We supply school robotics clubs and hobby shops, and many of our customers own a Raspberry Pi 1 Model B with nothing to drive.
We need a two-wheel robot chassis that carries this computer and can be driven from a beginner's own programs.

1. Volume is 5,000 a year. It is a cheap product, put together and repaired with ordinary hand tools.
2. It carries the computer: board 86 x 56 mm, no mounting holes, 2 x 13 pin header at 2.54 mm, 5 V at up to 0.7 A. Network and USB sockets stay reachable, and the memory card can be changed without undoing a screw.
3. It carries a 170-point breadboard, 46 x 35 mm.
4. Payload is 0.2 kg on top.
5. It runs at 0.3 m/s on smooth indoor floors and up 5 degree ramps with the payload.
6. It runs straight, and turns round on the spot in a lane 250 mm wide.
7. It drives for one hour on rechargeable AA cells (1.2 V, 2 Ah). It must also accept our six-cell pack, 7.2 V, with a 5.5 x 2.1 mm barrel plug.
8. A jammed wheel must not damage the motors or electronics.
9. The drive shafts take common push-on hobby wheels: 5.4 mm round with two flats 3.6 mm apart.
10. Customers may later add a reader that counts wheel travel in steps of 15 mm or finer. The reader is not part of this order.
11. Customers fix their own sensors with M3 screws, at the nose close to the floor and on top.
12. With cells but no payload it weighs at most 600 g and fits a storage tray 200 x 150 x 125 mm.

The designer's answer:

**What the brief asks of the wheels**

1. **Load case.** I allow 560 g for the robot, so 0.76 kg with payload, or 7.5 N. A 5 degree ramp takes 7.5 x sin 5° = 0.65 N, a start at 0.6 m/s² takes 0.46 N, and rolling drag about 0.37 N. That is 1.48 N in all. On 66 mm wheels each motor must give 1.48 / 2 x 0.033 = 0.024 N m. A speed of 0.3 m/s needs about 90 rpm.

**Fitting it in the tray and the lane**

2. **Two driven wheels and a ball.** Opposite wheel speeds turn the robot about the middle of the axle. Four driven wheels would add 2 x 0.19 = 0.38 A of idle current to the 1.99 A drawn when driving, and 2 Ah / 2.37 A is only 0.84 h. A bought ball unit rolls in any direction at once.
3. **Axle position.** The farthest point from the turning centre is the tail corner, 105 mm back and 39.5 mm out. It sweeps a circle of 224 mm. An axle 20 mm further forward would need 262 mm.
4. **Two decks.** On a single deck the computer, holder and breadboard would cover 86 x 56 + 62 x 58 + 46 x 35 = 10,000 mm², two thirds of what the wheel wells leave. Too little would remain for payload, sensors and plugs. So the cells go on the lower deck and the boards on the upper one. The decks are 174.5 x 110 mm. The payload goes on a shelf of 68 x 100 mm above the computer, as the free tail is only 24 mm deep and a load there would stand before the network and USB sockets.
5. **Deck spacing of 25 mm.** The holder needs 2.4 mm of nuts under it, 15.5 mm of height, 1 mm for its tags and 5.6 mm of lift to free its screws. That is 24.5 mm. Four more of these spacers stand in slots of the upper deck, clear of the plugs at the computer's sides, and hold the shelf 4.5 mm above the USB socket.
6. **Motors pointing at the tail.** Motors end to end along the axle would bring the width over the tyres from 128 to about 155 mm, which is too wide for the tray. A crown gear turns the drive through the right angle.

**Getting 0.024 N m from a small motor**

7. **Motor and ratio.** A 130-size motor gives 4.44 mN m for each ampere above its idle 0.19 A. Through 48:1 at an assumed 75 % efficiency, that is 0.16 N m per ampere. The ramp takes 0.024 / 0.16 + 0.19 = 0.34 A. With 4.1 V at the motor bridge and 5.2 ohm in the circuit, the wheel can reach (4.1 - 0.34 x 5.2) / 0.00444 / 48 = 10.9 rad/s, or 104 rpm. A ratio of 96:1 would reach only about 0.2 m/s. At 24:1 the current would be about 0.49 A, with twice the heat in the motor.
8. **Gear train.** The stages are 32/8, 36/12, 32/16 and 32/16 at module 0.5. All three spur pairs share a 12 mm centre distance, so the gears stack on two axes: a fixed steel pin and the output shaft. Acetal always meets nylon, which wears less than like on like. At 0.09 N m the last mesh carries 0.09 / 0.008 = 11 N. On the 16-tooth pinion that is about 11 / (2.25 x 0.5 x 0.3) = 33 MPa.
9. **Output shaft.** The second gear idles on the output axis, so the shaft cannot be one moulding. A hardened steel core joins the nylon output gear to a nylon inner stub. If one wheel takes the whole 7.5 N, the core's 1.7 mm end sees 7.5 x 18.5 = 139 N mm. That is about 290 MPa even with no help from the nylon. The outer journal then takes 16 N on 5.4 x 1.4 mm, or 2 MPa, so I use plain greased holes in the housing. The wear of nylon in ABS is to be tested.
10. **Grip.** I estimate 3 N on the two tyres together on the level. The payload on the shelf has its middle 57 mm behind the axle and adds 2 x (1 - 57 / 85.5) = 0.7 N. Starting up the ramp shifts about 1 N to the ball, which leaves 2.7 N. At a friction of 0.8 the tyres then hold 2.2 N against the 1.48 N needed. On the free tail the payload would stand just behind the ball and add no grip, and the tyres would hold only 1.6 N.

**Hanging the gearmotors from a flat sheet**

11. **Tabs.** Each gearbox is clamped between two T-shaped tabs by two M3 x 30 screws. The tab heads rest on the lower deck. A corner of each upper nut lies in a notch of the deck, so the nut cannot turn and needs no spanner.
12. **Sheet.** Decks, shelf, tabs and counting discs are 3 mm acrylic. With all 7.5 N in the middle of the 85.5 mm from axle to ball, the deck sees 160 N mm. Over its weakest 50 mm of width that is 2 MPa, or about 6 MPa at the edges of holes. Acrylic bears some 10 MPa for long. It is brittle, so a hard drop may crack it, and drop tests must show before release whether the decks need a tougher sheet.

**Five volts from four tired cells**

13. **Four cells, stepped up.** Six cells in a row are about 92 mm long and would overhang the tail. Four give 4.8 V nominal and about 4.1 V when driving. A converter lifts this to 6.2 V, and a regulator makes 5 V of it.
14. **Driver board.** It plugs onto the header and rests on a post near the screw terminals. A bipolar bridge would lose more than 2 V of the 4.1 V, so I use a low-loss bridge. Its 0.27 ohm sense resistors limit each motor at 0.2 V, or 0.74 A. A 2.6 A resettable fuse sits at the holder.
15. **Holding the boards.** Hook-and-loop pads carry the computer, as it has no holes. The breadboard stands before the memory card on a reusable foam pad and comes off towards the nose.
16. **Leads.** The motor leads rise through slots in both decks, and a tie on each pair, under the upper deck, stops a pull from above. The battery lead goes round the deck's edge, so its plug needs no threading.

**Making 5,000 a year**

- Acrylic pieces: laser cut. There is no tool to pay for, and slot patterns can change. Every feature must be a through-cut.
- Gearbox halves and rims: moulded ABS, with draft and nearly even walls.
- Gears and stubs: moulded acetal or nylon. Slides form the output journals and flats, so these need no draft.
- Motor straps: moulded TPU. Tyres: moulded natural rubber, stretched 2 % over the rim.
- Output core: wire with reduced, knurled ends, hardened.
- Driver board: two-layer FR4, soldered.
- Bought: motors, ball unit, brass spacers, gear pins, holder, cells, connectors, pads and screws.

**Putting it together**

1. Press the pinion on the motor. Stack pin, stub, core and gears in the case, close the lid, slide in the motor and hook on its strap. Push on the counting disc.
2. With the lower deck upside down, insert the tabs, gearmotors and upper nuts. Drive the long screws and add the lower nuts.
3. Fit the spacers and the ball unit, then the battery holder.
4. Screw the shelf's four spacers on the upper deck. Thread the motor leads and screw on this deck. Push on the wheels.
5. Stick down the computer and plug on the driver board. Fit card, breadboard and leads, then screw on the shelf, with the battery plug last.

To change cells, pull the plug and remove two nuts under the deck. The holder then lifts and slides out at the tail.

**Check against the brief**

1. Hand tools: met, with a soldering iron for the leads and a vice for the pressed gearbox parts. Cost: not costed; parts, moulds and assembly have yet to be priced for 5,000 a year.
2. Computer: fit and access met; 5 V at 0.7 A is calculated and to be tested. The breadboard must be lifted for a card change.
3. Breadboard: met, but the driver board overhangs the last two of its 17 columns, and the ends of the motor leads hang over five more.
4. Payload 0.2 kg: met for strength (6 MPa in the lower deck against 10 MPa), missed for hard stops at full duty; grip on the ramp to be tested. A hook-and-loop strap, to be packed loose in the box, holds the load through two slots in the shelf; it must still be added to the parts list. With a load 50 mm high, I estimate the centre of mass 38 mm behind the axle and 75 mm up. On the way down a 5 degree ramp it must rise by √(38² + 75²) - 75 x cos 5° - 38 x sin 5° = 6 mm before the robot tips. A dead stop from 0.3 m/s lifts it by 0.3² / (2 x 9.81) = 4.6 mm at most. At full duty, though, the robot can run down at 0.48 m/s, which is enough for 12 mm. So the duty cap (see 7) must also soften stops, and how it does so has to be worked out.
5. Speed: met by calculation, 104 rpm available, or 0.36 m/s. On the ramp it also depends on the grip, which is to be tested. The ball's shell clears the floor by only 2.7 mm, so door sills are out.
6. Straight running: to be tested. Nothing evens out the two motors' speeds yet, so a way to trim them has to be worked out. Turning: met, 224 mm.
7. One hour: to be tested. The computer takes about 1.25 A from the cells, the motors 0.68 A and the rest of the board a little, 1.99 A in all. 2 / 1.99 = 1.005 h, with no reserve for worn cells. The driver board must therefore waste less between cells and computer, and how is still open. Six-cell pack: missed for want of the duty cap, the fuse and the cooler regulator described here. It plugs in and lies lengthwise on the shelf, under the strap. A payload must then stand on top of it, and tipping with both has to be worked out. Running on it is to be tested, as the regulator has no heat sink and sheds about 1.4 W. With a freshly charged pack, at 9 V, that becomes (9 - 5) x 0.7 = 2.8 W. Above about 8 V the regulator's thermal limit starves the computer, so it needs a heat sink or must give way to a switching regulator; neither is in the model yet. With this pack the program must hold the motors to 6 V. Beginners may forget this, so the driver board must cap the duty itself, by a circuit still to be worked out. The jack's limit is 11 V, so a 12 V adapter must not be used. Such adapters often have the same plug, and the six-cell pack bypasses the holder's fuse. An electronic fuse behind the jack must break short circuits and anything above 10 V, as six freshly charged cells reach 6 x 1.5 = 9 V. The model below still lacks this fuse, the duty cap with its soft stops and the cooler regulator, and it can't go on sale before all three are in.
8. Jammed wheel: current is limited to 0.74 A. That puts 0.74² x 4.5 = 2.5 W into a stalled motor, and 0.45 W into the two bridges together. Heating of both is to be tested; if either gets too hot, the driver board must switch a stalled motor off.
9. Hobby wheels: met, the shafts are 5.4 mm round with flats 3.6 mm apart, 7.4 mm long.
10. Counting: met, 16 teeth give 13 mm. The type of reader is to be tested.
11. Sensors: fixing met, with M3 slots in both decks. The lower deck is 44 mm above the floor, so a line sensor must hang on spacers of its own.
12. Size: met, 174.5 x 128 x 106 mm as drawn. Mass: 560 g estimated, to be weighed.

To save cost there is no power switch or stop button. Pulling the plug stops everything, and cells left plugged in will discharge too deeply. They may then leak caustic, so the electronic fuse must also open on low cells, at voltages to be worked out for both packs. Four full cells, 4 x 1.5 V, and six empty ones, 6 x 1.0 V, both give 6 V, so the holder's plug must show the fuse which pack is in. The plug in the model below can't do this yet.

design.py (build123d, millimetres) builds the pieces and their assembly, and ends with product, the parts list, where each made piece names the folder of its shop programs. Its other words: bodies: what moves as one, the first standing still; joins: how the copies of a body hold; joints: a tree, each at 0 in the pose drawn; couples: gears, screws, belts and cables; rolls: how it runs on the floor; cables: drawn only; order: each copy with the way it comes from, and how far; show: about six seconds of the product at work; along: threaded on before the wire is fixed; yearly: how many are made in a year; spec: the ratings, loads, sizes and flows of such a product; drives: what moves each axis; tools: tool points with their payload. Part 1 of 3:

FILE: design.py
"""Two-wheel rover: two acrylic decks and a shelf, two 48:1 gearmotors, a ball caster, a single-board computer and its driver board.

x runs from the nose to the tail, the left wheel is at -y, and the origin lies on the floor under the middle of the axle.
"""
import math

from build123d import *


ON_BASE = (Align.CENTER, Align.CENTER, Align.MIN)
HANGING = (Align.CENTER, Align.CENTER, Align.MAX)
SIDES = (-1, 1)  # left, right

# Heights
WHEEL_D = 66
GEARBOX_H = 22.5
SHEET = 3
SPACER_L = 25
AXLE_Z = WHEEL_D / 2
LOWER_Z = AXLE_Z + GEARBOX_H / 2
LOWER_TOP = LOWER_Z + SHEET
UPPER_Z = LOWER_TOP + SPACER_L
UPPER_TOP = UPPER_Z + SHEET

# Fasteners
M3, M3_PITCH, M3_CLEAR, DECK_HOLE_D = 3, 0.5, 3.2, 3.4
SHORT_SCREW_L, LONG_SCREW_L, HOLDER_SCREW_L, CASE_SCREW_L = 6, 30, 10, 13
NUT_AF, NUT_H = 5.5, 2.4
COUNTERSUNK_D = 6.72  # ISO 10642
SPACER_AF, SPACER_CHAMFER = 4.7, 0.4
SPACER_DRILL_D, SPACER_DRILL_DEPTH, SPACER_THREAD_DEPTH, DRILL_POINT = 2.5, 9, 7, 118

# Outline of both decks
DECK_W, TAIL_W = 110, 79
NOSE_X, NOSE_CORNER_X, TAPER_X, TAIL_X = -69.5, -45, 75, 105
SLOT_W = 3.2
NOSE_SPACER, TAIL_SPACER = (-40, 40), (100.5, 33)
MID_SPACER = (18, 0)
DECK_SPACERS = [(x, side * y) for x, y in (NOSE_SPACER, TAIL_SPACER) for side in SIDES] + [MID_SPACER]
CASTER_X, CASTER_PITCH = 85.5, 40
CASTER_SPACERS = [(CASTER_X, side * CASTER_PITCH / 2) for side in SIDES]

# Upper deck: one quarter of the slot field, measured from its middle and mirrored twice
FIELD_X = 14
BAR_X, BAR_ROWS, BAR_FOOT = (3.4, 10.8), ((6.6, 25.2), (49.6, 30.8)), 2.5
SQUARE_X, SQUARE_Y, SQUARE_PITCH, SQUARE_HALF, SQUARE_LEG = 22.3, 10, 17, 5.6, 7
SLANT_X, SLANT_Y, SLANT_PITCH, SLANT_L = 37.3, 6.2, 10.2, 14
GRID_X, GRID_PITCH, GRID_SLOT_L = 59, 6, 10
COMB_Y, LADDER_Y, LADDER_SPAN = 10, 26.5, 17
EDGE_SLOTS, EDGE_SLOT_L = (51.5, 48), 12.5
CABLE_HOLE_X, CABLE_HOLE_D = 33, 5
# Upper deck: openings outside the mirrored field
NOSE_SLOT, NOSE_SLOT_L = (-49, 40.5), 9
BAR_SPUR, BAR_SPUR_L = (9.7, 40.2), 5
SENSOR_SLOTS_X, SENSOR_SLOT_L, SENSOR_SLOT_W = (-53.5, -36), 6, 4
UPPER_NOSE_HOLE = (-65, 0)

# Shelf for the payload, on four spacers that stand in slots of the upper deck, clear of the leads and of the plugs at the computer's sides
SHELF, SHELF_X, SHELF_R = (68, 100), 45.4, 5
SHELF_Z = UPPER_TOP + SPACER_L
SHELF_SPACERS = [(x, side * y) for x, y in ((FIELD_X + BAR_X[0], 39.5), (FIELD_X + EDGE_SLOTS[0], EDGE_SLOTS[1] - GRID_PITCH / 2)) for side in SIDES]
LOAD_X, LOAD_SLOT_Y, LOAD_SLOT_L = 57, 33, 24  # the strap's slots keep the load well behind the axle, against tipping

# Lower deck
WELL_Y, WELL_X, WELL_CHAMFER = 36, (-39.5, 40), 5.5
WELL_STEP_Y = 45.5
T_SLOT_ANGLES, T_BAR_R, T_BAR_L = (0, 20, 45), 65.3, 12
T_STEM_R = math.hypot(*NOSE_SPACER)  # the outer stems end under the nose spacers
LOWER_SLOTS = [((-47.3, 15), 12, 45), ((-20, 20.5), 24, -45), ((68.5, 14.5), 12, -45), ((-25, 0), 23, 0)]  # centre, length, angle
NOSE_HOLE_X, NOSE_HOLE_D = -45.5, 7.5
DISC_SLOT = (24, 6)
WINDOW_X, WINDOW = 34.5, (5.5, 7.5)
LEAD_SLOT_X, LEAD_SLOT_Y = 48.5, (12, 33.3)
SPARE_HOLES = [(CASTER_X, 7.5), (95.5, 0)]
HOLDER_SCREWS_X, HOLDER_HOLE_D = (42, 66), 4  # roomy, so that the holder's screws find them between the decks
TAIL_NOTCH = (2.5, 7.5)

# Motor tab and encoder disc
TAB_W, TAB_HEAD_W, TAB_HEAD_H, TAB_TIP, TAB_R, TAB_PLAY = 11, 16.5, 4.5, 4.5, 2, 0.4
TAB_HOLE_L = 4.2  # the oval holes take up the sheet's and the cut's tolerances
NUT_NEST_W = 2.4  # a corner of the upper nut lies in this notch of the deck, on its screw's line, and cannot turn
DISC_D, DISC_ROOT_D, DISC_TEETH, DISC_TOOTH_W, DISC_PRESS = 28, 20, 16, 2.6, 0.03

# Gearbox: x towards the motor, z outboard, origin on the output axis in the parting plane
GEARBOX_Y, GEARBOX_W = 23, 18.8
GEARBOX_NOSE, GEARBOX_BACK, NECK_END, NECK_W = -11.2, 25.8, 36.8, 17.4
GEARBOX_CORNER_R, GEARBOX_EDGE_R = 2.5, 0.5
SIDE_WALL, FLOOR_WALL, DRAFT, CORE_DRAFT = 1.2, 1.4, 0.75, 0.6
ROOM_Z = GEARBOX_W / 2 - FLOOR_WALL
MOUNT_X, MOUNT_PITCH, MOUNT_BOSS_D = 20.6, 17.5, 5.4
CASE_SCREW_X, CASE_SCREW_PITCH, CASE_SCREW_D, CASE_SCREW_Z = 22.8, 9.6, 2, 7.6
CASE_BOSS_D, CASE_PILOT_D, CASE_CLEAR_D, CASE_HEAD_D = 4, 1.5, 2.15, 4.1
PEG_AT, PEG_D, PEG_L, PEG_BOSS_D, PEG_CORE = (-8.4, 8.5), 1.8, 2.5, 3.8, (1.8, 6)
MOUNTS = [(MOUNT_X, side * MOUNT_PITCH / 2) for side in SIDES]
CASE_SCREWS = [(CASE_SCREW_X, side * CASE_SCREW_PITCH / 2) for side in SIDES]
PEGS = [(PEG_AT[0], side * PEG_AT[1]) for side in SIDES]
PIN_D, PIN_CHAMFER, PIN_L, CORE_L, CORE_GRIP, PIN_BOSS_D, PIN_CAP_H = 2, 0.2, 18, 28, 7, 4.4, 1.6
LUG_X, LUG_L, LUG_W, LUG_H, HOOK_L, HOOK_GAP = 29.5, 3, 4, 2.4, 0.8, 1.3
STRAP_T, STRAP_W, STRAP_TIP_X, STRAP_RING_D, STRAP_PULL = 1, 8, 27.2, 14, 0.4  # it is stretched by STRAP_PULL
RUN_PLAY, GEAR_PLAY, END_PLAY, LEAD_IN = 0.2, 0.15, 0.15, 0.3
PIN_PLAY, PIN_PRESS, CORE_RELIEF_D = 0.05, 0.02, 2.3  # the gear pin is shut in; core and motor shaft bite into nylon with knurls
CORE_END_D, CORE_KNURL_L, CORE_STEP_L = 1.7, 4, 0.4  # the knurl's crests rise to 1.95, and pass the second gear's bore untouched
THRUST_RIB_X, THRUST_RIB_T, THRUST_GAP = 19, 0.9, 0.05  # backs the crown gear under its mesh, so that it cannot cock

# Gear train, 32/8 x 36/12 x 32/16 x 32/16 = 48
MODULE, PRESSURE_ANGLE, BACKLASH = 0.5, 20, 0.1
MOTOR_TEETH, CROWN_TEETH = 8, 32
FAST_PINION, FAST_WHEEL, FAST_SHIFT = 12, 36, 0.3
SLOW_PINION, SLOW_WHEEL, SLOW_SHIFT = 16, 32, 0.1
MOTOR_SHIFT, MOTOR_PINION_L, MOTOR_PINION_X = 0.4, 4.4, 17.2
PIN_X = MODULE * (SLOW_PINION + SLOW_WHEEL) / 2
CROWN_R, CROWN_ROOT_Z, CROWN_TIP_Z = (7.9, 8.9), -2.85, -1.7
CROWN_Z, SECOND_Z, THIRD_Z, OUTPUT_Z, GEAR_FACE, OUTPUT_FACE = -4.3, -1, 3.1, 5.4, 2, 2.25
ADDENDUM, WHEEL_ADDENDUM, TIP_CLEARANCE = 1, 1.1, 0.25  # in modules; the longer wheel teeth keep contact when the bores' play opens the mesh
SLOW_RATIO, FAST_RATIO, CROWN_RATIO = SLOW_WHEEL / SLOW_PINION, FAST_WHEEL / FAST_PINION, CROWN_TEETH / MOTOR_TEETH
# Output shaft: the double-flat end that hobby wheels of this size take
SHAFT_D, SHAFT_FLATS, SHAFT_TIP_Z, SHAFT_SHOULDER_Z = 5.4, 3.6, 18.4, 11
COLLAR_D, COLLAR_T, SLEEVE_D = 7, 1.2, 4.4

# Motor, size 130: z along the shaft from the front face
MOTOR_D, MOTOR_FLATS, CAN_L, CAP_L = 20, 15, 20, 5
CAN_T, MAGNET_T, MAGNET_L, MAGNET_ARC = 0.6, 2.6, 13, 90
MOTOR_NOSE_D, MOTOR_NOSE_L, MOTOR_TAIL_D, MOTOR_TAIL_L, MOTOR_SHAFT_L = 6, 1.6, 10, 2, 9.4
ARMATURE_D, ARMATURE_L, ARMATURE_Z = 13, 9, -9.5
TAG_SPAN, TAG_W, TAG_T = (4.6, 8), 2, 0.3
CAN_TAB_W, CAN_SLIT, BRUSH_PLATE, SEAM_W = 2.4, (0.9, 2), (8, 3.4), 0.2

# Wheel: z outboard from the rim's inner edge
WHEEL_W, HUB_OUT, WHEEL_ANGLE = 25, 5, 7
LIP_R, LIP_T, BARREL_R, BARREL_IN_R = 26.5, 1.3, 24.5, 22.8
LEDGE_R, LEDGE_Z = 21, (19.2, 20.6)
SPOKES, SPOKE_ROOT_W, SPOKE_TIP_W, SPOKE_FILLET, SPOKE_T = 5, 12.6, 6.4, 4.3, 2.4
FACE_Z, SPOKE_TIP_Z, SPOKE_EDGE_R = 24.6, 22.2, 0.8
DISH_R, DISH_Z, DISH_T, CAP_R = (9, 8), 21.6, 1.8, 4.8
STUDS, STUD_R, STUD_D, STUD_H, STUD_ANGLE = 4, 6.6, 1.6, 1.5, 26
HUB_D, RIB_T, RIB_Z = 9.6, 1.1, 2
DIMPLE_R, DIMPLE_D, DIMPLE_DEPTH = 13, 1.4, 0.25
SOCKET_PLAY = 0.05  # the flats drive
CRUSH, CRUSH_L, CRUSH_RAMP, CRUSH_ARC, CRUSH_ANGLE = 0.1, 3, 1.5, 8, 22  # four ramped ribs grip the shaft by CRUSH on its diameter, with about 40 N
TYRE_T, SHOULDER_R, TYRE_STRETCH = 2.6, 2.5, 0.5
TREAD_BLOCKS, TREAD_ROWS, TREAD_ROW_PITCH, TREAD_DEPTH, RING_GROOVE_W, CROSS_GROOVE_W, ZIGZAG = 30, 6, 4, 0.8, 1, 1.5, 1.2

# Caster, a bought ball transfer unit: origin at the centre of its ball
BALL_D = 15
FLANGE_Z = LOWER_Z - SPACER_L - BALL_D / 2
SHELL_R, SHELL_T, FLANGE_R, EAR_R, FLANGE_BEND_R, SHELL_CORNER_R = 14, 0.8, 16, 4, 0.6, 5.5
SHELL_CORNER_Z, SHELL_FLOOR_Z, MOUTH_R, MOUTH_Z, MOUTH_RING_R = -2, -4.1, 6.6, -4.8, 8.2
CUP_T, DOME_R = 0.6, 10.3
TROUGH_Z, BALL_PLAY = 3.5, 0.04

# Holder for four AA cells (IEC 60086, to 14.5 x 50.5), lying crosswise
HOLDER_X, HOLDER = 66, (62, 58, 15.5)
HOLDER_END_T, HOLDER_SIDE_T, HOLDER_SIDE_H, HOLDER_CORNER_R = 1.5, 1, 11.6, 7
HOLDER_FLOOR, FINGER_NOTCH_W, FINGER_NOTCH_Z = 2, 19, 7.5
FUSE, FUSE_AT = (0.9, 22, 5), (14, 4.8)  # on the holder's front wall: y and height
CELLS, CELL_PITCH, CELL_D, CELL_L, TROUGH_D = 4, 15, 14.3, 50.3, 14.6
CELL_Z = HOLDER_FLOOR + TROUGH_D / 2
CELLS_X = [(k - (CELLS - 1) / 2) * CELL_PITCH for k in range(CELLS)]
EYELET_D, EYELET_HEAD_D, EYELET_T, EYELET_SEAT_D, EYELET_SEAT = 3, 5, 0.4, 8.5, 0.4
LINK_T = 0.2
CONTACT_Y = HOLDER[1] / 2 - HOLDER_END_T - LINK_T - EYELET_T
CELL_SPRING_L, CELL_WIRE_D = 2 * CONTACT_Y - CELL_L, 0.6

# Breadboard, 170 points
PITCH = 2.54
BREADBOARD_AT, BREADBOARD, BACKING_T = (-39, 2), (46, 35, 8.5), 1
BREADBOARD_COLUMNS, BREADBOARD_ROWS = 17, 5

# Computer: its parts are placed by their centres, from the nose corner on the near side
PCB_T, CONTACT_GRIP = 1.6, 0.04  # sprung contacts are drawn into what they grip
COMPUTER_CORNER, COMPUTER = (-12.3, -33), (86, 56)
PAD, PAD_CORNER_R, PADS_X = (12, 40, 3), 2, (40, 74)  # hook-and-loop pads under the computer
COMPUTER_TOP = UPPER_TOP + PAD[2] + PCB_T
HEADER_AT, HEADER_COLUMNS, HEADER_BASE_H, HEADER_PIN, HEADER_PIN_H = (17.6, 52), 13, 2.5, 0.64, 6
NETWORK_AT, NETWORK = (77, 9), (21.3, 16, 13)  # RJ45
USB_AT, USB = (84.5, 29.3), (17.3, 13.3, 15.5)  # two of type A
HDMI_AT, HDMI = (45, 4.4), (14.8, 11.4, 6.2)  # type A
POWER_AT, POWER = (2, 7.8), (5.5, 7.6, 2.8)  # micro USB
VIDEO_AT, VIDEO, VIDEO_AXIS_Z = (46.8, 49), (10, 12, 13), 8  # RCA
AUDIO_AT, AUDIO = (65, 49.6), (11.8, 12.2, 10)  # 3.5 mm
RIBBON_AT, RIBBON = ((58.4, 11.5), (12, 28)), (3.6, 22, 5.5)  # camera and display
PROCESSOR_AT, NETWORK_CHIP_AT, REGULATOR_AT, CAPACITOR_AT, TEST_PINS_AT = (40.3, 27.6), (66, 28), (20.7, 8.5), (13.3, 5.5), (53.3, 38.5)
CHIP_PARTS_AT = [(5, 2.5), (8, 1.8), (26.5, 4), (27, 8), (29, 12), (33, 3), (34, 7), (42, 38), (45, 37), (50, 17), (49.5, 24), (55, 2.5), (63, 4), (63.5, 12), (59, 37), (58, 30)]
CARD_AT, CARD_SOCKET, CARD = (10, 28), (20, 29, PAD[2]), (21, 24, 2.1)  # SD, half length
CARD_SEAT = (-3, 0, (CARD_SOCKET[2] - CARD[2]) / 2)

# Driver board: its parts are placed from its own nose corner on the near side
DRIVER_CORNER, DRIVER = (-21.5, -33), (50.5, 56)
SOCKET_H = 8.5
DRIVER_Z = COMPUTER_TOP + HEADER_BASE_H + SOCKET_H
DRIVER_TOP = DRIVER_Z + PCB_T
SOCKET_AT = tuple(c + h - d for c, h, d in zip(COMPUTER_CORNER, HEADER_AT, DRIVER_CORNER))
JACK_MOUTH, JACK, JACK_AXIS_Z = (-2.3, 12.7), (14.2, 9, 11), 6.5
JACK_LUGS, JACK_SLOT, JACK_LUG = ((13.7, 0, 90), (7.7, 0, 90), (10.7, -4.7, 0)), (3, 1), (2.6, 0.8, 3.75)  # from the mouth: x, y, angle
POST_AT, POST_D, POST_FOOT = (14, 32), 4, (8, 8, 1)  # takes the screwdriver's push at the terminals
BARREL_D, BARREL_L, BARREL_PIN_D = 5.5, 9.5, 2.1  # DC plug 5.5 x 2.1
PLUG_D, PLUG_L = 7, 8.5  # angled, so that its lead passes behind the board
TERMINALS_AT, TERMINAL, TERMINAL_PITCH, TERMINAL_ENTRY_Z = ((4.6, 21.6), (4.6, 32.9)), (6.6, 7.4, 8.5), 3.5, 3
TERMINAL_SCREW_D, TERMINAL_SCREW_L, CAGE, CAGE_TAIL_D, CAGE_HOLE_D = 2, 3, (4.6, 3, 5.9), 0.9, 1.2
CAGES_AT = [(x, y + side * TERMINAL_PITCH / 2) for x, y in TERMINALS_AT for side in SIDES]
LEAD_HOUSING_L, LEAD_PIN_L, LEAD_CRIMP, LEAD_D = 14, 5.5, 1.6, 1.4
SOCKET_HOLE_D, SOCKET_TAIL_H = 1, 1.5  # the header socket's soldered tails
BATTERY_LEAD_X = 23  # where both battery leads round the upper deck's far edge
LEAD_SPREAD, TIE_W, TIE_T, TIE_HEAD = 2.2, 2.5, 1, (4.4, 3.6, 4)  # a tie on each pair of motor leads stops a pull at the upper deck

# Supply and drives
PACK_VOLTS, SIX_CELL_VOLTS = 1.2 * CELLS, 1.2 * 6  # the NiMH cells that come with it, and the larger pack that a user may plug in
COMPUTER_AMPS, DRIVING_AMPS = 0.7, 0.34  # the computer at most, and a motor on a 5 degree slope with the payload
SENSE_MILLIOHMS = 270  # a bridge chops its motor's current at a drop of 0.2 V, which is 0.74 A


def polar(r, angle):
    return r * math.cos(math.radians(angle)), r * math.sin(math.radians(angle))


def slope(angle):
    return math.tan(math.radians(angle))


# ---------------------------------------------------------------- acrylic pieces

def deck_outline():
    with BuildSketch() as outline:
        with BuildLine():
            edge = [(NOSE_CORNER_X, DECK_W / 2), (TAPER_X, DECK_W / 2), (TAIL_X, TAIL_W / 2)]
            Polyline(*edge, *[(x, -y) for x, y in reversed(edge)])
            ThreePointArc(edge[0], (NOSE_X, 0), (NOSE_CORNER_X, -DECK_W / 2))
        make_face()
    return outline.sketch


def slot_along(*points):
    """A round-ended slot through the given points."""
    with BuildSketch() as slot:
        for a, b in zip(points, points[1:]):
            SlotCenterPoint((Vector(a) + Vector(b)) / 2, b, SLOT_W)
    return slot.sketch


def slot_field():
    """The upper deck's field of mounting slots."""
    with BuildSketch() as field:
        for start, end in BAR_ROWS:
            add(slot_along((BAR_X[0] + BAR_FOOT, start), (BAR_X[0], start), (BAR_X[0], end)))
            add(slot_along((BAR_X[1], start), (BAR_X[1], end), (BAR_X[1] - BAR_FOOT, end)))
        angle = slot_along((SQUARE_LEG - SQUARE_HALF, SQUARE_HALF), (-SQUARE_HALF, SQUARE_HALF), (-SQUARE_HALF, SQUARE_HALF - SQUARE_LEG))
        with Locations([(SQUARE_X, SQUARE_Y + k * SQUARE_PITCH) for k in range(3)]):
            Circle(M3_CLEAR / 2)
            add(angle)
            add(angle, rotation=180)
        with Locations([(SLANT_X, SLANT_Y + k * SLANT_PITCH) for k in range(5)]):
            SlotOverall(SLANT_L, SLOT_W, rotation=-45)
        with Locations((GRID_X, COMB_Y)), GridLocations(GRID_PITCH, 0, 5, 1):
            SlotOverall(GRID_SLOT_L, SLOT_W, rotation=90)
        with Locations((GRID_X, LADDER_Y)), GridLocations(0, GRID_PITCH, 1, 3):
            Circle(M3_CLEAR / 2)
            with GridLocations(LADDER_SPAN, 0, 2, 1):
                SlotOverall(GRID_SLOT_L, SLOT_W)
        with Locations(EDGE_SLOTS), GridLocations(0, GRID_PITCH, 1, 2):
            SlotOverall(EDGE_SLOT_L, SLOT_W)
        mirror(about=Plane.XZ)
        with Locations((CABLE_HOLE_X, 0)):
            Circle(CABLE_HOLE_D / 2)
        mirror(about=Plane.YZ)
    return field.sketch


def make_upper_deck():
    with BuildPart() as deck:
        extrude(deck_outline(), SHEET)
        with BuildSketch():
            with Locations(NOSE_SLOT):
                SlotOverall(NOSE_SLOT_L, SLOT_W)
            with Locations(BAR_SPUR):
                SlotOverall(BAR_SPUR_L, SLOT_W)
            mirror(about=Plane.XZ)
            with Locations([(x, 0) for x in SENSOR_SLOTS_X]):
                SlotOverall(SENSOR_SLOT_L, SENSOR_SLOT_W)
            with Locations(*DECK_SPACERS, UPPER_NOSE_HOLE):
                Circle(DECK_HOLE_D / 2)
        extrude(amount=SHEET, mode=Mode.SUBTRACT)
        extrude(Pos(FIELD_X, 0) * slot_field(), SHEET, dir=(0, 0, 1), mode=Mode.SUBTRACT)
    return deck.part


def make_lower_deck():
    front, back = WELL_X
    tab_y = (GEARBOX_W + SHEET) / 2
    with BuildPart() as deck:
        extrude(deck_outline(), SHEET)
        with BuildSketch():
            # wheel well, with a notch for the outer tab and a slot for the inner one
            Polygon((front, DECK_W), (front, WELL_STEP_Y), (front + WELL_CHAMFER, WELL_STEP_Y - WELL_CHAMFER), (front + WELL_CHAMFER, WELL_Y),
                    (back - WELL_CHAMFER, WELL_Y), (back, WELL_Y + WELL_CHAMFER), (back, DECK_W), align=None)
            with Locations((MOUNT_X, GEARBOX_Y + (GEARBOX_W - TAB_PLAY) / 2)):
                Rectangle(TAB_W + TAB_PLAY, 2 * SHEET, align=(Align.CENTER, Align.MIN))
            with Locations((MOUNT_X, GEARBOX_Y - tab_y), *[(LEAD_SLOT_X, y) for y in LEAD_SLOT_Y]):
                Rectangle(TAB_W + TAB_PLAY, SHEET + TAB_PLAY)
            with Locations((MOUNT_X, GEARBOX_Y - tab_y)):  # nest of the upper nut
                Rectangle(NUT_NEST_W, SHEET / 2 + NUT_H + TAB_PLAY, align=(Align.CENTER, Align.MAX))
            with Locations((0, GEARBOX_Y - SHAFT_TIP_Z + SHEET / 2)):
                RectangleRounded(*DISC_SLOT, SHEET / 2)
            # T-slots for line sensors round the nose
            with Locations([Rot(0, 0, -angle) for angle in T_SLOT_ANGLES]):
                add(slot_along((-T_STEM_R, 0), (-T_BAR_R, 0)))
                with Locations((-T_BAR_R, 0)):
                    SlotOverall(T_BAR_L, SLOT_W, rotation=90)
            for centre, length, angle in LOWER_SLOTS:
                with Locations(centre):
                    SlotOverall(length, SLOT_W, rotation=angle)
            with Locations(TAIL_SPACER, MID_SPACER, CASTER_SPACERS[1], *SPARE_HOLES):
                Circle(DECK_HOLE_D / 2)
            with Locations([(x, 0) for x in HOLDER_SCREWS_X]):
                Circle(HOLDER_HOLE_D / 2)
            with Locations((NOSE_HOLE_X, 0)):
                Circle(NOSE_HOLE_D / 2)
            with Locations((WINDOW_X, 0)):
                Rectangle(*WINDOW)
            with Locations((TAIL_X, 0)):
                Rectangle(2 * TAIL_NOTCH[0], TAIL_NOTCH[1])
            mirror(about=Plane.XZ)
        extrude(amount=SHEET, dir=(0, 0, 1), mode=Mode.SUBTRACT)
    return deck.part


def make_shelf():
    """Carries the payload above the computer, under a strap through its two slots."""
    with BuildPart() as shelf:
        with BuildSketch():
            with Locations((SHELF_X, 0)):
                RectangleRounded(*SHELF, SHELF_R)
            with Locations(*SHELF_SPACERS):
                Circle(DECK_HOLE_D / 2, mode=Mode.SUBTRACT)
            with Locations((LOAD_X, -LOAD_SLOT_Y), (LOAD_X, LOAD_SLOT_Y)):
                SlotOverall(LOAD_SLOT_L, SLOT_W, mode=Mode.SUBTRACT)
        extrude(amount=SHEET)
    return shelf.part


def make_motor_tab():
    """Origin midway between its two screws; the head lies on the lower deck."""
    shoulder, tip = LOWER_TOP - AXLE_Z, -MOUNT_PITCH / 2 - TAB_TIP
    with BuildPart() as tab:
        with BuildSketch() as outline:
            with Locations((0, tip)):
                Rectangle(TAB_W, shoulder - tip, align=(Align.CENTER, Align.MIN))
            with Locations((0, shoulder)):
                Rectangle(TAB_HEAD_W, TAB_HEAD_H, align=(Align.CENTER, Align.MIN))
            rows = outline.vertices().group_by(Axis.Y)
            fillet(rows[0] + rows[-1], TAB_R)
            with Locations([(0, y) for _, y in MOUNTS]):
                SlotOverall(TAB_HOLE_L, DECK_HOLE_D, rotation=90, mode=Mode.SUBTRACT)
        extrude(amount=SHEET)
    return tab.part


def double_flat(d, flats):
    with BuildSketch() as section:
        Circle(d / 2)
        Rectangle(2 * d, flats, mode=Mode.INTERSECT)
    return section.sketch


def make_encoder_disc():
    """The flats turn it, and the deck's slot keeps it on its stub even if the light press is lost."""
    with BuildPart() as disc:
        with BuildSketch():
            Circle(DISC_ROOT_D / 2)
            with PolarLocations(DISC_D / 2, DISC_TEETH):
                Rectangle(DISC_D / 4, DISC_TOOTH_W, align=(Align.MAX, Align.CENTER))
            add(double_flat(SHAFT_D - DISC_PRESS, SHAFT_FLATS - DISC_PRESS), mode=Mode.SUBTRACT)
        extrude(amount=SHEET)
    return disc.part


# ---------------------------------------------------------------- spacer and fasteners

def make_spacer():
    corner_r = SPACER_AF / math.sqrt(3)
    with BuildPart() as spacer:
        with BuildSketch():
            RegularPolygon(corner_r, 6)
        extrude(amount=SPACER_L)
        with BuildSketch(Plane.XZ):
            point = SPACER_DRILL_D / 2 / slope(DRILL_POINT / 2)
            Polygon((0, 0), (M3 / 2, 0), (M3 / 2, SPACER_THREAD_DEPTH), (SPACER_DRILL_D / 2, SPACER_THREAD_DEPTH),
                    (SPACER_DRILL_D / 2, SPACER_DRILL_DEPTH), (0, SPACER_DRILL_DEPTH + point), align=None)
            Polygon((corner_r - SPACER_CHAMFER, 0), (corner_r + SPACER_CHAMFER, 0), (corner_r + SPACER_CHAMFER, 2 * SPACER_CHAMFER), align=None)
            mirror(about=Plane.XZ.offset(-SPACER_L / 2))
        revolve(axis=Axis.Z, mode=Mode.SUBTRACT)
    return spacer.part


def cross_recess(top, span):
    with BuildPart() as recess:
        with Locations((0, 0, top)):
            Box(span, span / 5, span / 2, align=HANGING)
            Box(span / 5, span, span / 2, align=HANGING)
            Cone(span / 6, span / 2, span / 2, align=HANGING, mode=Mode.INTERSECT)
    return recess.part


def pan_screw(d, length, head_d, head_h):
    with BuildPart() as screw:
        Cylinder(head_d / 2, head_h, align=ON_BASE)
        fillet(screw.edges().sort_by(Axis.Z)[-1], 0.55 * head_h)
        Cylinder(d / 2, length, align=HANGING)
        chamfer(screw.edges().sort_by(Axis.Z)[0], d / 8)
        add(cross_recess(head_h, 0.55 * head_d), mode=Mode.SUBTRACT)
    return screw.part


def make_short_screw():
    return pan_screw(M3, SHORT_SCREW_L, 5.6, 2.4)


def make_low_screw():
    """A button head, which stays clear of the computer's underside."""
    with BuildPart() as screw:
        Cylinder(5.7 / 2, 1.65, align=ON_BASE)
        chamfer(screw.edges().sort_by(Axis.Z)[-1], 1.3)
        Cylinder(M3 / 2, SHORT_SCREW_L, align=HANGING)
        with BuildSketch(Plane.XY.offset(1.65)):
            RegularPolygon(1, 6, major_radius=False)
        extrude(amount=-1, mode=Mode.SUBTRACT)
    return screw.part


def make_long_screw():
    return pan_screw(M3, LONG_SCREW_L, 5.6, 2.4)


def make_case_screw():
    return pan_screw(CASE_SCREW_D, CASE_SCREW_L, 3.8, 1.65)


def make_holder_screw():
    with BuildPart() as screw:
        Cylinder(M3 / 2, HOLDER_SCREW_L, align=HANGING)
        Cone(M3 / 2, COUNTERSUNK_D / 2, (COUNTERSUNK_D - M3) / 2, align=HANGING)
        with BuildSketch():
            RegularPolygon(1, 6, major_radius=False)
        extrude(amount=-1.3, mode=Mode.SUBTRACT)
    return screw.part


def make_nut():
    with BuildPart() as nut:
        with BuildSketch():
            RegularPolygon(NUT_AF / 2, 6, major_radius=False)
            Circle(M3 / 2, mode=Mode.SUBTRACT)
        extrude(amount=NUT_H)
    return nut.part


def make_gear_pin():
    with BuildPart() as pin:
        Cylinder(PIN_D / 2, PIN_L, align=ON_BASE)
        chamfer(pin.edges().filter_by(GeomType.CIRCLE), PIN_CHAMFER)
    return pin.part


def make_output_core():
    """Hardened, for it carries the overhung wheel; both ends are reduced and knurled."""
    with BuildPart() as core:
        with BuildSketch(Plane.XZ):
            end_r = CORE_END_D / 2
            Polygon((0, 0), (end_r - PIN_CHAMFER, 0), (end_r, PIN_CHAMFER), (end_r, CORE_KNURL_L), (PIN_D / 2, CORE_KNURL_L + CORE_STEP_L),
                    (PIN_D / 2, CORE_L / 2), (0, CORE_L / 2), align=None)
            mirror(about=Plane.XZ.offset(-CORE_L / 2))
        revolve(axis=Axis.Z)
    return core.part


# ---------------------------------------------------------------- gearbox housing

def gearbox_plan(inset, back):
    """Plan of the gear room, with rounded corners at the nose."""
    with BuildSketch() as plan:
        with Locations((GEARBOX_NOSE + inset, 0)):
            Rectangle(back - GEARBOX_NOSE - inset, GEARBOX_H - 2 * inset, align=(Align.MIN, Align.CENTER))
        fillet(plan.vertices().group_by(Axis.X)[0], GEARBOX_CORNER_R - inset)
    return plan.sketch


def cored_hole(small_d, depth):
    """A hole from z = 0 that narrows upward by the draft."""
    with BuildPart() as hole:
        Cone(small_d / 2 + depth * slope(CORE_DRAFT), small_d / 2, depth, align=ON_BASE)
    return hole.part


def neck_block(d, flat, x0, x1):
    """Half of a flat-sided cylinder along x, with draft on its ends."""
    with BuildPart() as neck:
        with BuildSketch(Plane.XZ):
            Polygon((x0, 0), (x1, 0), (x1 - flat * slope(DRAFT), flat), (x0 + flat * slope(DRAFT), flat), align=None)
        extrude(amount=d, both=True)
        with Locations(((x0 + x1) / 2, 0, 0)):
            Cylinder(d / 2, x1 - x0, rotation=(0, 90, 0), mode=Mode.INTERSECT)
    return neck.part


def hook_window():
    """The opening through which the mould reaches under the strap's hook."""
    with BuildPart() as window:
        with Locations((LUG_X, 0, 0)):
            Box(HOOK_L + 0.4, LUG_W + 0.4, NECK_W / 2 + HOOK_GAP, align=(Align.MAX, Align.CENTER, Align.MIN))
    return window.part


def gear_room():
    """Plan of the room between the walls and bosses."""
    with BuildSketch() as room:
        add(gearbox_plan(SIDE_WALL, GEARBOX_BACK - FLOOR_WALL))
        for places, d in ((MOUNTS, MOUNT_BOSS_D), (CASE_SCREWS, CASE_BOSS_D), (PEGS, PEG_BOSS_D)):
            with Locations(places):
                Circle(d / 2, mode=Mode.SUBTRACT)
    return room.faces().sort_by(SortBy.AREA)[-1]


def housing_outside():
    """Half of the gearbox's outer form, with the motor's neck and the strap's hook."""
    flat = NECK_W / 2
    with BuildPart() as outside:
        extrude(gearbox_plan(0, GEARBOX_BACK), GEARBOX_W / 2, taper=DRAFT)
        fillet(outside.edges().group_by(Axis.Z)[-1], GEARBOX_EDGE_R)
        add(neck_block(GEARBOX_H - 0.1, flat, GEARBOX_BACK - 1, NECK_END))
        with BuildSketch(Plane.XZ):
            Polygon((LUG_X, flat), (LUG_X + LUG_L, flat), (LUG_X + LUG_L, flat + HOOK_GAP), (LUG_X + LUG_L / 2, flat + LUG_H),
                    (LUG_X - HOOK_L, flat + LUG_H), (LUG_X - HOOK_L, flat + HOOK_GAP), (LUG_X, flat + HOOK_GAP), align=None)
        extrude(amount=LUG_W / 2, both=True)
    return outside.part


def housing_half():
    """What case and lid share; open at z = 0."""
    seat_x = GEARBOX_BACK - MOTOR_FLATS / 2 * slope(DRAFT)
    with BuildPart() as half:
        add(housing_outside())
        extrude(gear_room(), ROOM_Z, dir=(0, 0, 1), taper=DRAFT, mode=Mode.SUBTRACT)
        add(neck_block(MOTOR_D + 0.1, MOTOR_FLATS / 2 + 0.05, seat_x, NECK_END + 1), mode=Mode.SUBTRACT)
        add(hook_window(), mode=Mode.SUBTRACT)
        with Locations((GEARBOX_BACK - FLOOR_WALL / 2, 0, 0)):
            Cylinder((MOTOR_NOSE_D + 0.1) / 2, 2 * FLOOR_WALL, rotation=(0, 90, 0), mode=Mode.SUBTRACT)
        with Locations(MOUNTS):
            add(cored_hole(M3_CLEAR - 0.1, GEARBOX_W / 2), mode=Mode.SUBTRACT)
        Cylinder((SHAFT_D + RUN_PLAY) / 2, GEARBOX_W, mode=Mode.SUBTRACT)
    return half.part


def peg_cores():
    """The case's peg bosses are cored from outside."""
    with BuildPart() as cores:
        with Locations([Location((x, y, GEARBOX_W / 2), (180, 0, 0)) for x, y in PEGS]):
            add(cored_hole(*PEG_CORE))
    return cores.part


def make_gearbox_case():
    """The inboard half: it carries the gear pin and the pegs, and the screws cut their threads in it. The mesh presses the crown gear on the pin's boss."""
    boss_z = -CROWN_Z
    with BuildPart() as case:
        add(housing_half())
        with BuildSketch(Plane.XY.offset(boss_z + THRUST_GAP)):
            SlotCenterPoint(((THRUST_RIB_X + GEARBOX_BACK - FLOOR_WALL) / 2, 0), (THRUST_RIB_X, 0), THRUST_RIB_T)
        extrude(amount=ROOM_Z - boss_z, taper=-DRAFT)
        with Locations((PIN_X, 0, boss_z)):
            Cone(PIN_BOSS_D / 2, PIN_BOSS_D / 2 + 0.1, ROOM_Z - boss_z, align=ON_BASE)
            Cylinder((PIN_D + PIN_PLAY) / 2, ROOM_Z - boss_z, align=ON_BASE, mode=Mode.SUBTRACT)
            Cone(PIN_D / 2 + LEAD_IN, PIN_D / 2 - LEAD_IN, 2 * LEAD_IN, align=ON_BASE, mode=Mode.SUBTRACT)
        with Locations(CASE_SCREWS):
            add(cored_hole(CASE_PILOT_D, ROOM_Z - 1), mode=Mode.SUBTRACT)
        with Locations(PEGS):
            Cylinder(PEG_D / 2, PEG_L, align=HANGING)
        chamfer(case.edges().group_by(Axis.Z)[0], LEAD_IN)
        add(peg_cores(), mode=Mode.SUBTRACT)
    return case.part


def mount_lead_ins():
    """The long screws enter through the lid."""
    with BuildPart() as lead_ins:
        with Locations([(x, y, GEARBOX_W / 2) for x, y in MOUNTS]):
            Cone(M3 / 2, M3 / 2 + LEAD_IN, LEAD_IN, align=HANGING)
    return lead_ins.part


def make_gearbox_lid():
    """The outboard half: the gear pin ends under its round cap, and the screws' heads lie sunk."""
    with BuildPart() as lid:
        add(housing_half())
        with Locations((PIN_X, 0, GEARBOX_W / 2)):
            Cone(PIN_BOSS_D / 2, PIN_BOSS_D / 2 - 0.2, PIN_CAP_H, align=ON_BASE)
        with Locations((PIN_X, 0, ROOM_Z)):
            Cylinder((PIN_D + PIN_PLAY) / 2, PIN_L - 2 * ROOM_Z + 0.1, align=ON_BASE, mode=Mode.SUBTRACT)
            Cone(PIN_D / 2 + LEAD_IN, PIN_D / 2 - LEAD_IN, 2 * LEAD_IN, align=ON_BASE, mode=Mode.SUBTRACT)
        with BuildSketch(Plane.XY.offset(CASE_SCREW_Z - SIDE_WALL)):
            with Locations(CASE_SCREWS):
                Circle(CASE_HEAD_D / 2 + 1)
            add(gear_room(), mode=Mode.INTERSECT)
        extrude(amount=ROOM_Z - CASE_SCREW_Z + SIDE_WALL, dir=(0, 0, 1))
        with Locations(CASE_SCREWS):
            add(cored_hole(CASE_CLEAR_D, CASE_SCREW_Z), mode=Mode.SUBTRACT)
            with Locations((0, 0, CASE_SCREW_Z)):
                Cylinder(CASE_HEAD_D / 2, GEARBOX_W, align=ON_BASE, mode=Mode.SUBTRACT)
        with Locations(PEGS):
            add(cored_hole(PEG_D, 2 * PEG_L), mode=Mode.SUBTRACT)
        add(mount_lead_ins(), mode=Mode.SUBTRACT)
    return lid.part


STRAP_SEAT_X = GEARBOX_BACK + CAN_L + CAP_L - STRAP_PULL
STRAP_LINE = [(STRAP_TIP_X, NECK_W / 2 + 0.22), (NECK_END + 0.5, NECK_W / 2 + 0.05), (STRAP_SEAT_X, MOTOR_FLATS / 2 + 0.2)]  # the legs' inner face


def strap_form(inside):
    """The strap's outer form, or the room between its legs."""
    grow = 0 if inside else STRAP_T
    line = [(x, z + grow) for x, z in STRAP_LINE[:-1]] + [(STRAP_SEAT_X + grow, STRAP_LINE[-1][1] + grow)]
    with BuildPart() as form:
        with BuildSketch(Plane.XZ) as side:
            Polygon(*[(x, -z) for x, z in line], *reversed(line), align=None)
            fillet(side.vertices().group_by(Axis.X)[-1], 0.4 + grow)
        extrude(amount=STRAP_W, both=True)
        if not inside:
            with BuildSketch():
                tip_w = STRAP_W / 2 + (line[-1][0] - STRAP_TIP_X) * slope(DRAFT)
                Polygon((STRAP_TIP_X, -tip_w), (line[-1][0], -STRAP_W / 2), (line[-1][0], STRAP_W / 2), (STRAP_TIP_X, tip_w), align=None)
            extrude(amount=GEARBOX_W, both=True, mode=Mode.INTERSECT)
    return form.part


def strap_eyes():
    with BuildPart() as eyes:
        with Locations((LUG_X, 0, 0)):
            Box(LUG_L + 1.5, LUG_W + 0.4, 4 * GEARBOX_W, align=(Align.MIN, Align.CENTER, Align.CENTER))
    return eyes.part


def make_motor_strap():
    """Hooked on both lugs, it draws the motor into the neck by the end cap."""
    with BuildPart() as strap:
        add(strap_form(inside=False))
        add(strap_form(inside=True), mode=Mode.SUBTRACT)
        with BuildSketch(Plane.YZ.offset(STRAP_SEAT_X)):
            Circle(STRAP_RING_D / 2)
        extrude(amount=STRAP_T)
        with BuildSketch(Plane.YZ.offset(STRAP_SEAT_X)):
            Circle((MOTOR_TAIL_D + 0.2) / 2)
        extrude(amount=STRAP_T, mode=Mode.SUBTRACT)
        add(strap_eyes(), mode=Mode.SUBTRACT)
    return strap.part


# ---------------------------------------------------------------- gears

def tooth_half_angle(teeth, shift, r):
    """Half the angle, in radians, that an involute tooth takes at radius r."""
    alpha = math.radians(PRESSURE_ANGLE)
    pitch_r = MODULE * teeth / 2
    thickness = MODULE * (math.pi / 2 + 2 * shift * math.tan(alpha)) - BACKLASH / 2
    local = math.acos(min(pitch_r * math.cos(alpha) / r, 1))
    return thickness / (2 * pitch_r) + math.tan(alpha) - alpha - math.tan(local) + local


def gear_outline(teeth, shift):
    """Involute teeth. A wheel (negative shift) has a tooth on +x, and a pinion a gap."""
    pitch_r = MODULE * teeth / 2
    addendum, mate = (WHEEL_ADDENDUM, ADDENDUM) if shift < 0 else (ADDENDUM, WHEEL_ADDENDUM) if teeth > MOTOR_TEETH else (0.9, ADDENDUM)
    root_r, tip_r = pitch_r + MODULE * (shift - mate), pitch_r + MODULE * (shift + addendum)  # a round root lies below root_r
    foot_r = max(root_r, pitch_r * math.cos(math.radians(PRESSURE_ANGLE)))
    step = 360 / teeth
    with BuildSketch() as outline:
        with BuildLine():
            for k in range(teeth):
                middle = step * (k + (0.5 if shift > 0 else 0))

                def flank(r, side, at=middle):
                    return polar(r, at + side * math.degrees(tooth_half_angle(teeth, shift, r)))

                for side in SIDES:
                    ThreePointArc(flank(foot_r, side), flank((foot_r + tip_r) / 2, side), flank(tip_r, side))
                    if foot_r > root_r:
                        Line(flank(root_r, side), flank(foot_r, side))
                Line(flank(tip_r, -1), flank(tip_r, 1))
                ThreePointArc(flank(root_r, 1), polar(root_r - MODULE * TIP_CLEARANCE, middle + step / 2), flank(root_r, -1, middle + step))
        make_face()
    return outline.sketch


def crown_tooth_section(r):
    """The rack tooth that fits the motor's pinion at radius r of the crown."""
    rolling_r = r / CROWN_RATIO
    lean = math.tan(math.acos(MODULE * MOTOR_TEETH / 2 * math.cos(math.radians(PRESSURE_ANGLE)) / rolling_r))
    half = rolling_r * (math.pi / MOTOR_TEETH - tooth_half_angle(MOTOR_TEETH, MOTOR_SHIFT, rolling_r)) - BACKLASH * 0.75
    root, tip = (half - (z + rolling_r) * lean for z in (CROWN_ROOT_Z, CROWN_TIP_Z))
    with BuildSketch(Plane.YZ.offset(r)) as section:
        Polygon((-root, CROWN_ROOT_Z), (root, CROWN_ROOT_Z), (tip, CROWN_TIP_Z), (-tip, CROWN_TIP_Z), align=None)
    return section.sketch


def make_motor_pinion():
    with BuildPart() as pinion:
        extrude(gear_outline(MOTOR_TEETH, MOTOR_SHIFT), MOTOR_PINION_L, dir=(0, 0, 1))
        Hole((PIN_D - PIN_PRESS) / 2)
    return pinion.part


def make_crown_gear():
    with BuildPart() as gear:
        with Locations((0, 0, CROWN_Z)):
            Cylinder(CROWN_R[1] + 0.1, CROWN_ROOT_Z - CROWN_Z, align=ON_BASE)
        tooth = loft([crown_tooth_section(r) for r in CROWN_R], mode=Mode.PRIVATE)
        with PolarLocations(0, CROWN_TEETH):
            add(tooth)
        extrude(Pos(0, 0, CROWN_ROOT_Z) * gear_outline(FAST_PINION, FAST_SHIFT), THIRD_Z - END_PLAY - CROWN_ROOT_Z, dir=(0, 0, 1))
        Hole((PIN_D + GEAR_PLAY) / 2)
    return gear.part


def compound_gear(wheel_teeth, wheel_shift, length):
    """A wheel on z = 0 with a slow-stage pinion standing on it."""
    with BuildPart() as gear:
        extrude(gear_outline(wheel_teeth, -wheel_shift), GEAR_FACE, dir=(0, 0, 1))
        extrude(gear_outline(SLOW_PINION, SLOW_SHIFT), length, dir=(0, 0, 1))
        Hole((PIN_D + GEAR_PLAY) / 2)
    return gear.part


def make_second_gear():
    """Idles on the output core."""
    return compound_gear(FAST_WHEEL, FAST_SHIFT, OUTPUT_Z - END_PLAY - SECOND_Z)


def make_third_gear():
    """Runs on the fixed pin, above the crown gear."""
    return compound_gear(SLOW_WHEEL, SLOW_SHIFT, ROOM_Z - END_PLAY - THIRD_Z)


def shaft_end(inner_z):
    """Collar, journal and flatted end along +z; inner_z is the collar's inner face."""
    with BuildPart() as end:
        with Locations((0, 0, inner_z)):
            Cylinder(SHAFT_D / 2, SHAFT_TIP_Z - inner_z, align=ON_BASE)
            Cylinder(COLLAR_D / 2, ROOM_Z - END_PLAY - inner_z, align=ON_BASE)
        with Locations([(0, side * (SHAFT_FLATS + SHAFT_D) / 2, SHAFT_SHOULDER_Z) for side in SIDES]):
            Box(SHAFT_D, SHAFT_D, SHAFT_TIP_Z, align=ON_BASE, mode=Mode.SUBTRACT)
        chamfer(end.edges().group_by(Axis.Z)[-1], LEAD_IN)
    return end.part


def core_seat(mouth_z):
    """The stepped press seat of the output core, behind a relief and a lead-in."""
    grip_z, knurl_z = CORE_L / 2 - CORE_GRIP, CORE_L / 2 - CORE_KNURL_L
    with BuildPart() as seat:
        with BuildSketch(Plane.XZ):
            grip_r, knurl_r, relief_r = (PIN_D - PIN_PRESS) / 2, (CORE_END_D - PIN_PRESS) / 2, CORE_RELIEF_D / 2
            Polygon((0, mouth_z), (relief_r + (grip_z - mouth_z) * slope(CORE_DRAFT), mouth_z), (relief_r, grip_z - LEAD_IN), (grip_r, grip_z),
                    (grip_r, knurl_z - CORE_STEP_L), (knurl_r, knurl_z), (knurl_r, CORE_L / 2), (0, CORE_L / 2), align=None)
        revolve(axis=Axis.Z)
    return seat.part


def make_output_gear():
    with BuildPart() as gear:
        extrude(Pos(0, 0, OUTPUT_Z) * gear_outline(SLOW_WHEEL, -SLOW_SHIFT), OUTPUT_FACE, dir=(0, 0, 1))
        add(shaft_end(OUTPUT_Z + OUTPUT_FACE))
        add(core_seat(OUTPUT_Z), mode=Mode.SUBTRACT)
    return gear.part


def make_inner_stub():
    """The inboard end of the output shaft; its sleeve holds the second gear in place."""
    collar_z, mouth_z = ROOM_Z - END_PLAY - COLLAR_T, END_PLAY - SECOND_Z
    with BuildPart() as stub:
        add(shaft_end(collar_z))
        with Locations((0, 0, mouth_z)):
            Cone(SLEEVE_D / 2 - 0.1, SLEEVE_D / 2, collar_z - mouth_z, align=ON_BASE)
        add(core_seat(mouth_z), mode=Mode.SUBTRACT)
    return stub.part


# ---------------------------------------------------------------- motor (bought)

def make_motor_can():
    with BuildPart() as can:
        extrude(double_flat(MOTOR_D, MOTOR_FLATS), -CAN_L)
        fillet(can.edges().group_by(Axis.Z)[-1], 1)
        Cylinder(MOTOR_NOSE_D / 2, MOTOR_NOSE_L, align=ON_BASE)
        extrude(Pos(0, 0, -CAN_T) * double_flat(MOTOR_D - 2 * CAN_T, MOTOR_FLATS - 2 * CAN_T), -CAN_L, mode=Mode.SUBTRACT)
        with Locations((0, 0, -CAN_L)), GridLocations(MOTOR_D - CAN_T, CAN_TAB_W + CAN_SLIT[0], 2, 2):  # slits beside the staking tabs
            Box(3 * CAN_T, *CAN_SLIT, align=ON_BASE, mode=Mode.SUBTRACT)
        Hole(PIN_D / 2 + 0.02)
    return can.part


def make_motor_magnet():
    with BuildPart() as magnet:
        with BuildSketch(Plane.XZ):
            with Locations((MOTOR_D / 2 - CAN_T, ARMATURE_Z)):
                Rectangle(MAGNET_T, MAGNET_L, align=(Align.MAX, Align.CENTER))
        revolve(axis=Axis.Z, revolution_arc=MAGNET_ARC)
    return magnet.part


def make_motor_cap():
    with BuildPart() as cap:
        extrude(Pos(0, 0, -CAN_L) * double_flat(MOTOR_D, MOTOR_FLATS), -CAP_L)
        fillet(cap.edges().group_by(Axis.Z)[0].filter_by(GeomType.CIRCLE), 2)
        with Locations((0, 0, -CAN_L - CAP_L)):
            Cylinder(MOTOR_TAIL_D / 2, MOTOR_TAIL_L, align=HANGING)
        with Locations((0, 0, -CAN_L)):
            Cylinder(MOTOR_TAIL_D / 2, CAP_L - 1.2, align=HANGING, mode=Mode.SUBTRACT)  # room for commutator and brushes
            with GridLocations(MOTOR_D, 0, 2, 1):
                Box(2, CAN_TAB_W, CAP_L, align=HANGING, mode=Mode.SUBTRACT)  # notches for the can's staking tabs
        with BuildSketch(Plane.XZ.offset(-MOTOR_FLATS / 2)):  # seam of the brush plate, between the tags
            with Locations((0, -CAN_L)):
                Rectangle(BRUSH_PLATE[0] + 2 * SEAM_W, BRUSH_PLATE[1] + SEAM_W, align=(Align.CENTER, Align.MAX))
                Rectangle(*BRUSH_PLATE, align=(Align.CENTER, Align.MAX), mode=Mode.SUBTRACT)
        extrude(amount=2 * SEAM_W, mode=Mode.SUBTRACT)
        Hole(PIN_D / 2 + 0.02)
    return cap.part


def make_motor_tag():
    with BuildPart() as tag:
        with BuildSketch():
            RectangleRounded(TAG_SPAN[1] - TAG_SPAN[0], TAG_W, 0.6)
            with Locations((0.7, 0)):
                Circle(0.5, mode=Mode.SUBTRACT)
        extrude(amount=TAG_T)
    return tag.part


def make_motor_rotor():
    """Shaft, three wound poles and commutator."""
    with BuildPart() as rotor:
        with BuildSketch(Plane.XY.offset(ARMATURE_Z)):
            Circle(ARMATURE_D / 2)
            with PolarLocations(ARMATURE_D / 2, 3):
                Rectangle(4, 1.4, mode=Mode.SUBTRACT)
        extrude(amount=ARMATURE_L / 2, both=True)
        with Locations((0, 0, ARMATURE_Z)), PolarLocations(3.2, 3, 60):
            Box(3, 4.6, ARMATURE_L + 4)
        with Locations((0, 0, -CAN_L)):
            Cylinder(2, 6)
        with Locations((0, 0, MOTOR_SHAFT_L)):
            Cylinder(PIN_D / 2, MOTOR_SHAFT_L + CAN_L + CAP_L + MOTOR_TAIL_L + 0.6, align=HANGING)
        with Locations((0, 0, -CAN_T - 0.1)):
            Cylinder(1.6, CAN_L + CAP_L - CAN_T - 1.4, align=HANGING)  # spacing sleeves between the two bushes
    return rotor.part


# ---------------------------------------------------------------- wheel

HUB_TOP = FACE_Z - 0.3
SPOKE_FACE = [(DISH_R[0], FACE_Z), (DISH_R[0] + 1, FACE_Z), (BARREL_IN_R + 0.8, SPOKE_TIP_Z)]

def spoke_star():
    valley = SPOKE_ROOT_W / 2 / (slope(180 / SPOKES) + (SPOKE_ROOT_W - SPOKE_TIP_W) / 2 / BARREL_R)
    corners = [(BARREL_R, -SPOKE_TIP_W / 2), (BARREL_R, SPOKE_TIP_W / 2), (valley, valley * slope(180 / SPOKES))]
    with BuildSketch() as star:
        Polygon(*[Vector(c).rotate(Axis.Z, k * 360 / SPOKES) for k in range(SPOKES) for c in corners], align=None)
        fillet(star.vertices().sort_by_distance((0, 0, 0))[:SPOKES], SPOKE_FILLET)
    return star.sketch


def rim_face():
    """The five spokes round the sunken hub cap."""
    with BuildPart() as face:
        with BuildSketch(Plane.XZ):
            Polygon((0, DISH_Z - DISH_T), (DISH_R[0], DISH_Z - DISH_T), (DISH_R[0] + 1.5, FACE_Z - SPOKE_T), (BARREL_IN_R + 0.8, SPOKE_TIP_Z - SPOKE_T),
                    *reversed(SPOKE_FACE), (DISH_R[1], DISH_Z), (CAP_R + 0.2, DISH_Z), (CAP_R, HUB_TOP), (0, HUB_TOP), align=None)
        revolve(axis=Axis.Z)
        fillet(face.edges().filter_by(GeomType.CIRCLE).filter_by(lambda e: e.radius < DISH_R[0] + 0.1 and e.center().Z > DISH_Z - 0.1), 0.5)
        extrude(Pos(0, 0, LEDGE_Z[0]) * spoke_star(), WHEEL_W - LEDGE_Z[0], taper=2, mode=Mode.INTERSECT)
        fronts = face.faces().filter_by(lambda f: f.normal_at().Z > 0.9).edges()
        flanks = face.faces().filter_by(lambda f: 0.01 < f.normal_at().Z < 0.06).edges()
        fillet([edge for edge in fronts if edge in flanks], SPOKE_EDGE_R)
        with Locations((0, 0, DISH_Z)), PolarLocations(STUD_R, STUDS, STUD_ANGLE):
            Cone(STUD_D / 2, STUD_D / 2 - 0.15, STUD_H, align=ON_BASE)
        (root_r, root_z), (tip_r, tip_z) = SPOKE_FACE[1:]
        dimple_z = root_z + (tip_z - root_z) * (DIMPLE_R - root_r) / (tip_r - root_r)
        with Locations((0, 0, dimple_z)), PolarLocations(DIMPLE_R, SPOKES):
            Cone(DIMPLE_D / 4, 3 * DIMPLE_D / 4, 2 * DIMPLE_DEPTH, mode=Mode.SUBTRACT)
    return face.part


def tyre_bed():
    """The groove between the rim's lips."""
    return [(BARREL_R, LIP_T), (LIP_R + 1, LIP_T), (LIP_R + 1, WHEEL_W - LIP_T), (BARREL_R, WHEEL_W - LIP_T)]


def make_rim():
    lean = slope(DRAFT)
    socket_l = SHAFT_TIP_Z - SHAFT_SHOULDER_Z
    with BuildPart() as rim:
        with BuildSketch(Plane.XZ) as barrel:
            Polygon((BARREL_IN_R + LEDGE_Z[0] * lean, 0), (LIP_R, 0), (LIP_R, WHEEL_W), (BARREL_R - 0.1, WHEEL_W), (BARREL_R - 0.3, WHEEL_W - 0.6),
                    (BARREL_IN_R + 0.5, WHEEL_W - 0.6), (BARREL_IN_R, LEDGE_Z[1]), (LEDGE_R, LEDGE_Z[1]), (LEDGE_R, LEDGE_Z[0]), (BARREL_IN_R, LEDGE_Z[0]), align=None)
            fillet(barrel.vertices().group_by(Axis.Y)[-1].sort_by(Axis.X)[-1], 0.6)
            Polygon(*tyre_bed(), align=None, mode=Mode.SUBTRACT)
        revolve(axis=Axis.Z)
        add(rim_face())
        with Locations((0, 0, -HUB_OUT)):
            Cone(HUB_D / 2, HUB_D / 2 + 0.3, HUB_OUT + DISH_Z - 1, align=ON_BASE)
        with BuildSketch(Plane.YZ.offset(HUB_D / 2 - 1)):  # a rib behind each spoke
            root = RIB_T / 2 + (DISH_Z - RIB_Z) * slope(0.6)
            Polygon((-RIB_T / 2, RIB_Z), (RIB_T / 2, RIB_Z), (root, DISH_Z - 0.2), (-root, DISH_Z - 0.2), align=None)
        rib = extrude(amount=BARREL_IN_R + 1.7 - HUB_D / 2, mode=Mode.PRIVATE)
        with BuildSketch(Plane.XZ):
            Polygon((DISH_R[0], DISH_Z - 1), (DISH_R[0] + 1.5, FACE_Z - 1), (DISH_R[0] + 1.5, DISH_Z - 1), align=None)
            Polygon((DISH_R[0] + 1.5, DISH_Z - 1), (DISH_R[0] + 1.5, FACE_Z - 1), (BARREL_IN_R + 0.7, SPOKE_TIP_Z - 1), (BARREL_IN_R + 0.7, DISH_Z - 1), align=None)
        rib += extrude(amount=root, both=True, mode=Mode.PRIVATE)
        with PolarLocations(0, SPOKES):
            add(rib)
        # socket for the flatted shaft, with its lead-in; beyond the shaft the hub is cored
        extrude(Pos(0, 0, -HUB_OUT) * double_flat(SHAFT_D + SOCKET_PLAY, SHAFT_FLATS + SOCKET_PLAY), socket_l + 0.5, mode=Mode.SUBTRACT)
        chamfer(rim.faces().sort_by(Axis.Z)[0].inner_wires()[0].edges(), LEAD_IN)
        cored_z = socket_l + 0.5 - HUB_OUT
        extrude(Pos(0, 0, cored_z) * double_flat(SHAFT_D - CRUSH, SHAFT_FLATS - CRUSH), HUB_TOP - DISH_T - cored_z, taper=CORE_DRAFT, mode=Mode.SUBTRACT)
        with BuildSketch(Plane.XZ):
            crest_r, root_r = (SHAFT_D - CRUSH) / 2, SHAFT_D / 2 + SOCKET_PLAY
            Polygon((crest_r, cored_z), (crest_r, cored_z - CRUSH_L), (root_r, cored_z - CRUSH_L - CRUSH_RAMP), (root_r, cored_z), align=None)
        crush_rib = revolve(axis=Axis.Z, revolution_arc=CRUSH_ARC, mode=Mode.PRIVATE)
        with Locations([Rot(0, 0, turn + side * CRUSH_ANGLE - CRUSH_ARC / 2) for turn in (0, 180) for side in SIDES]):
            add(crush_rib)
    return rim.part
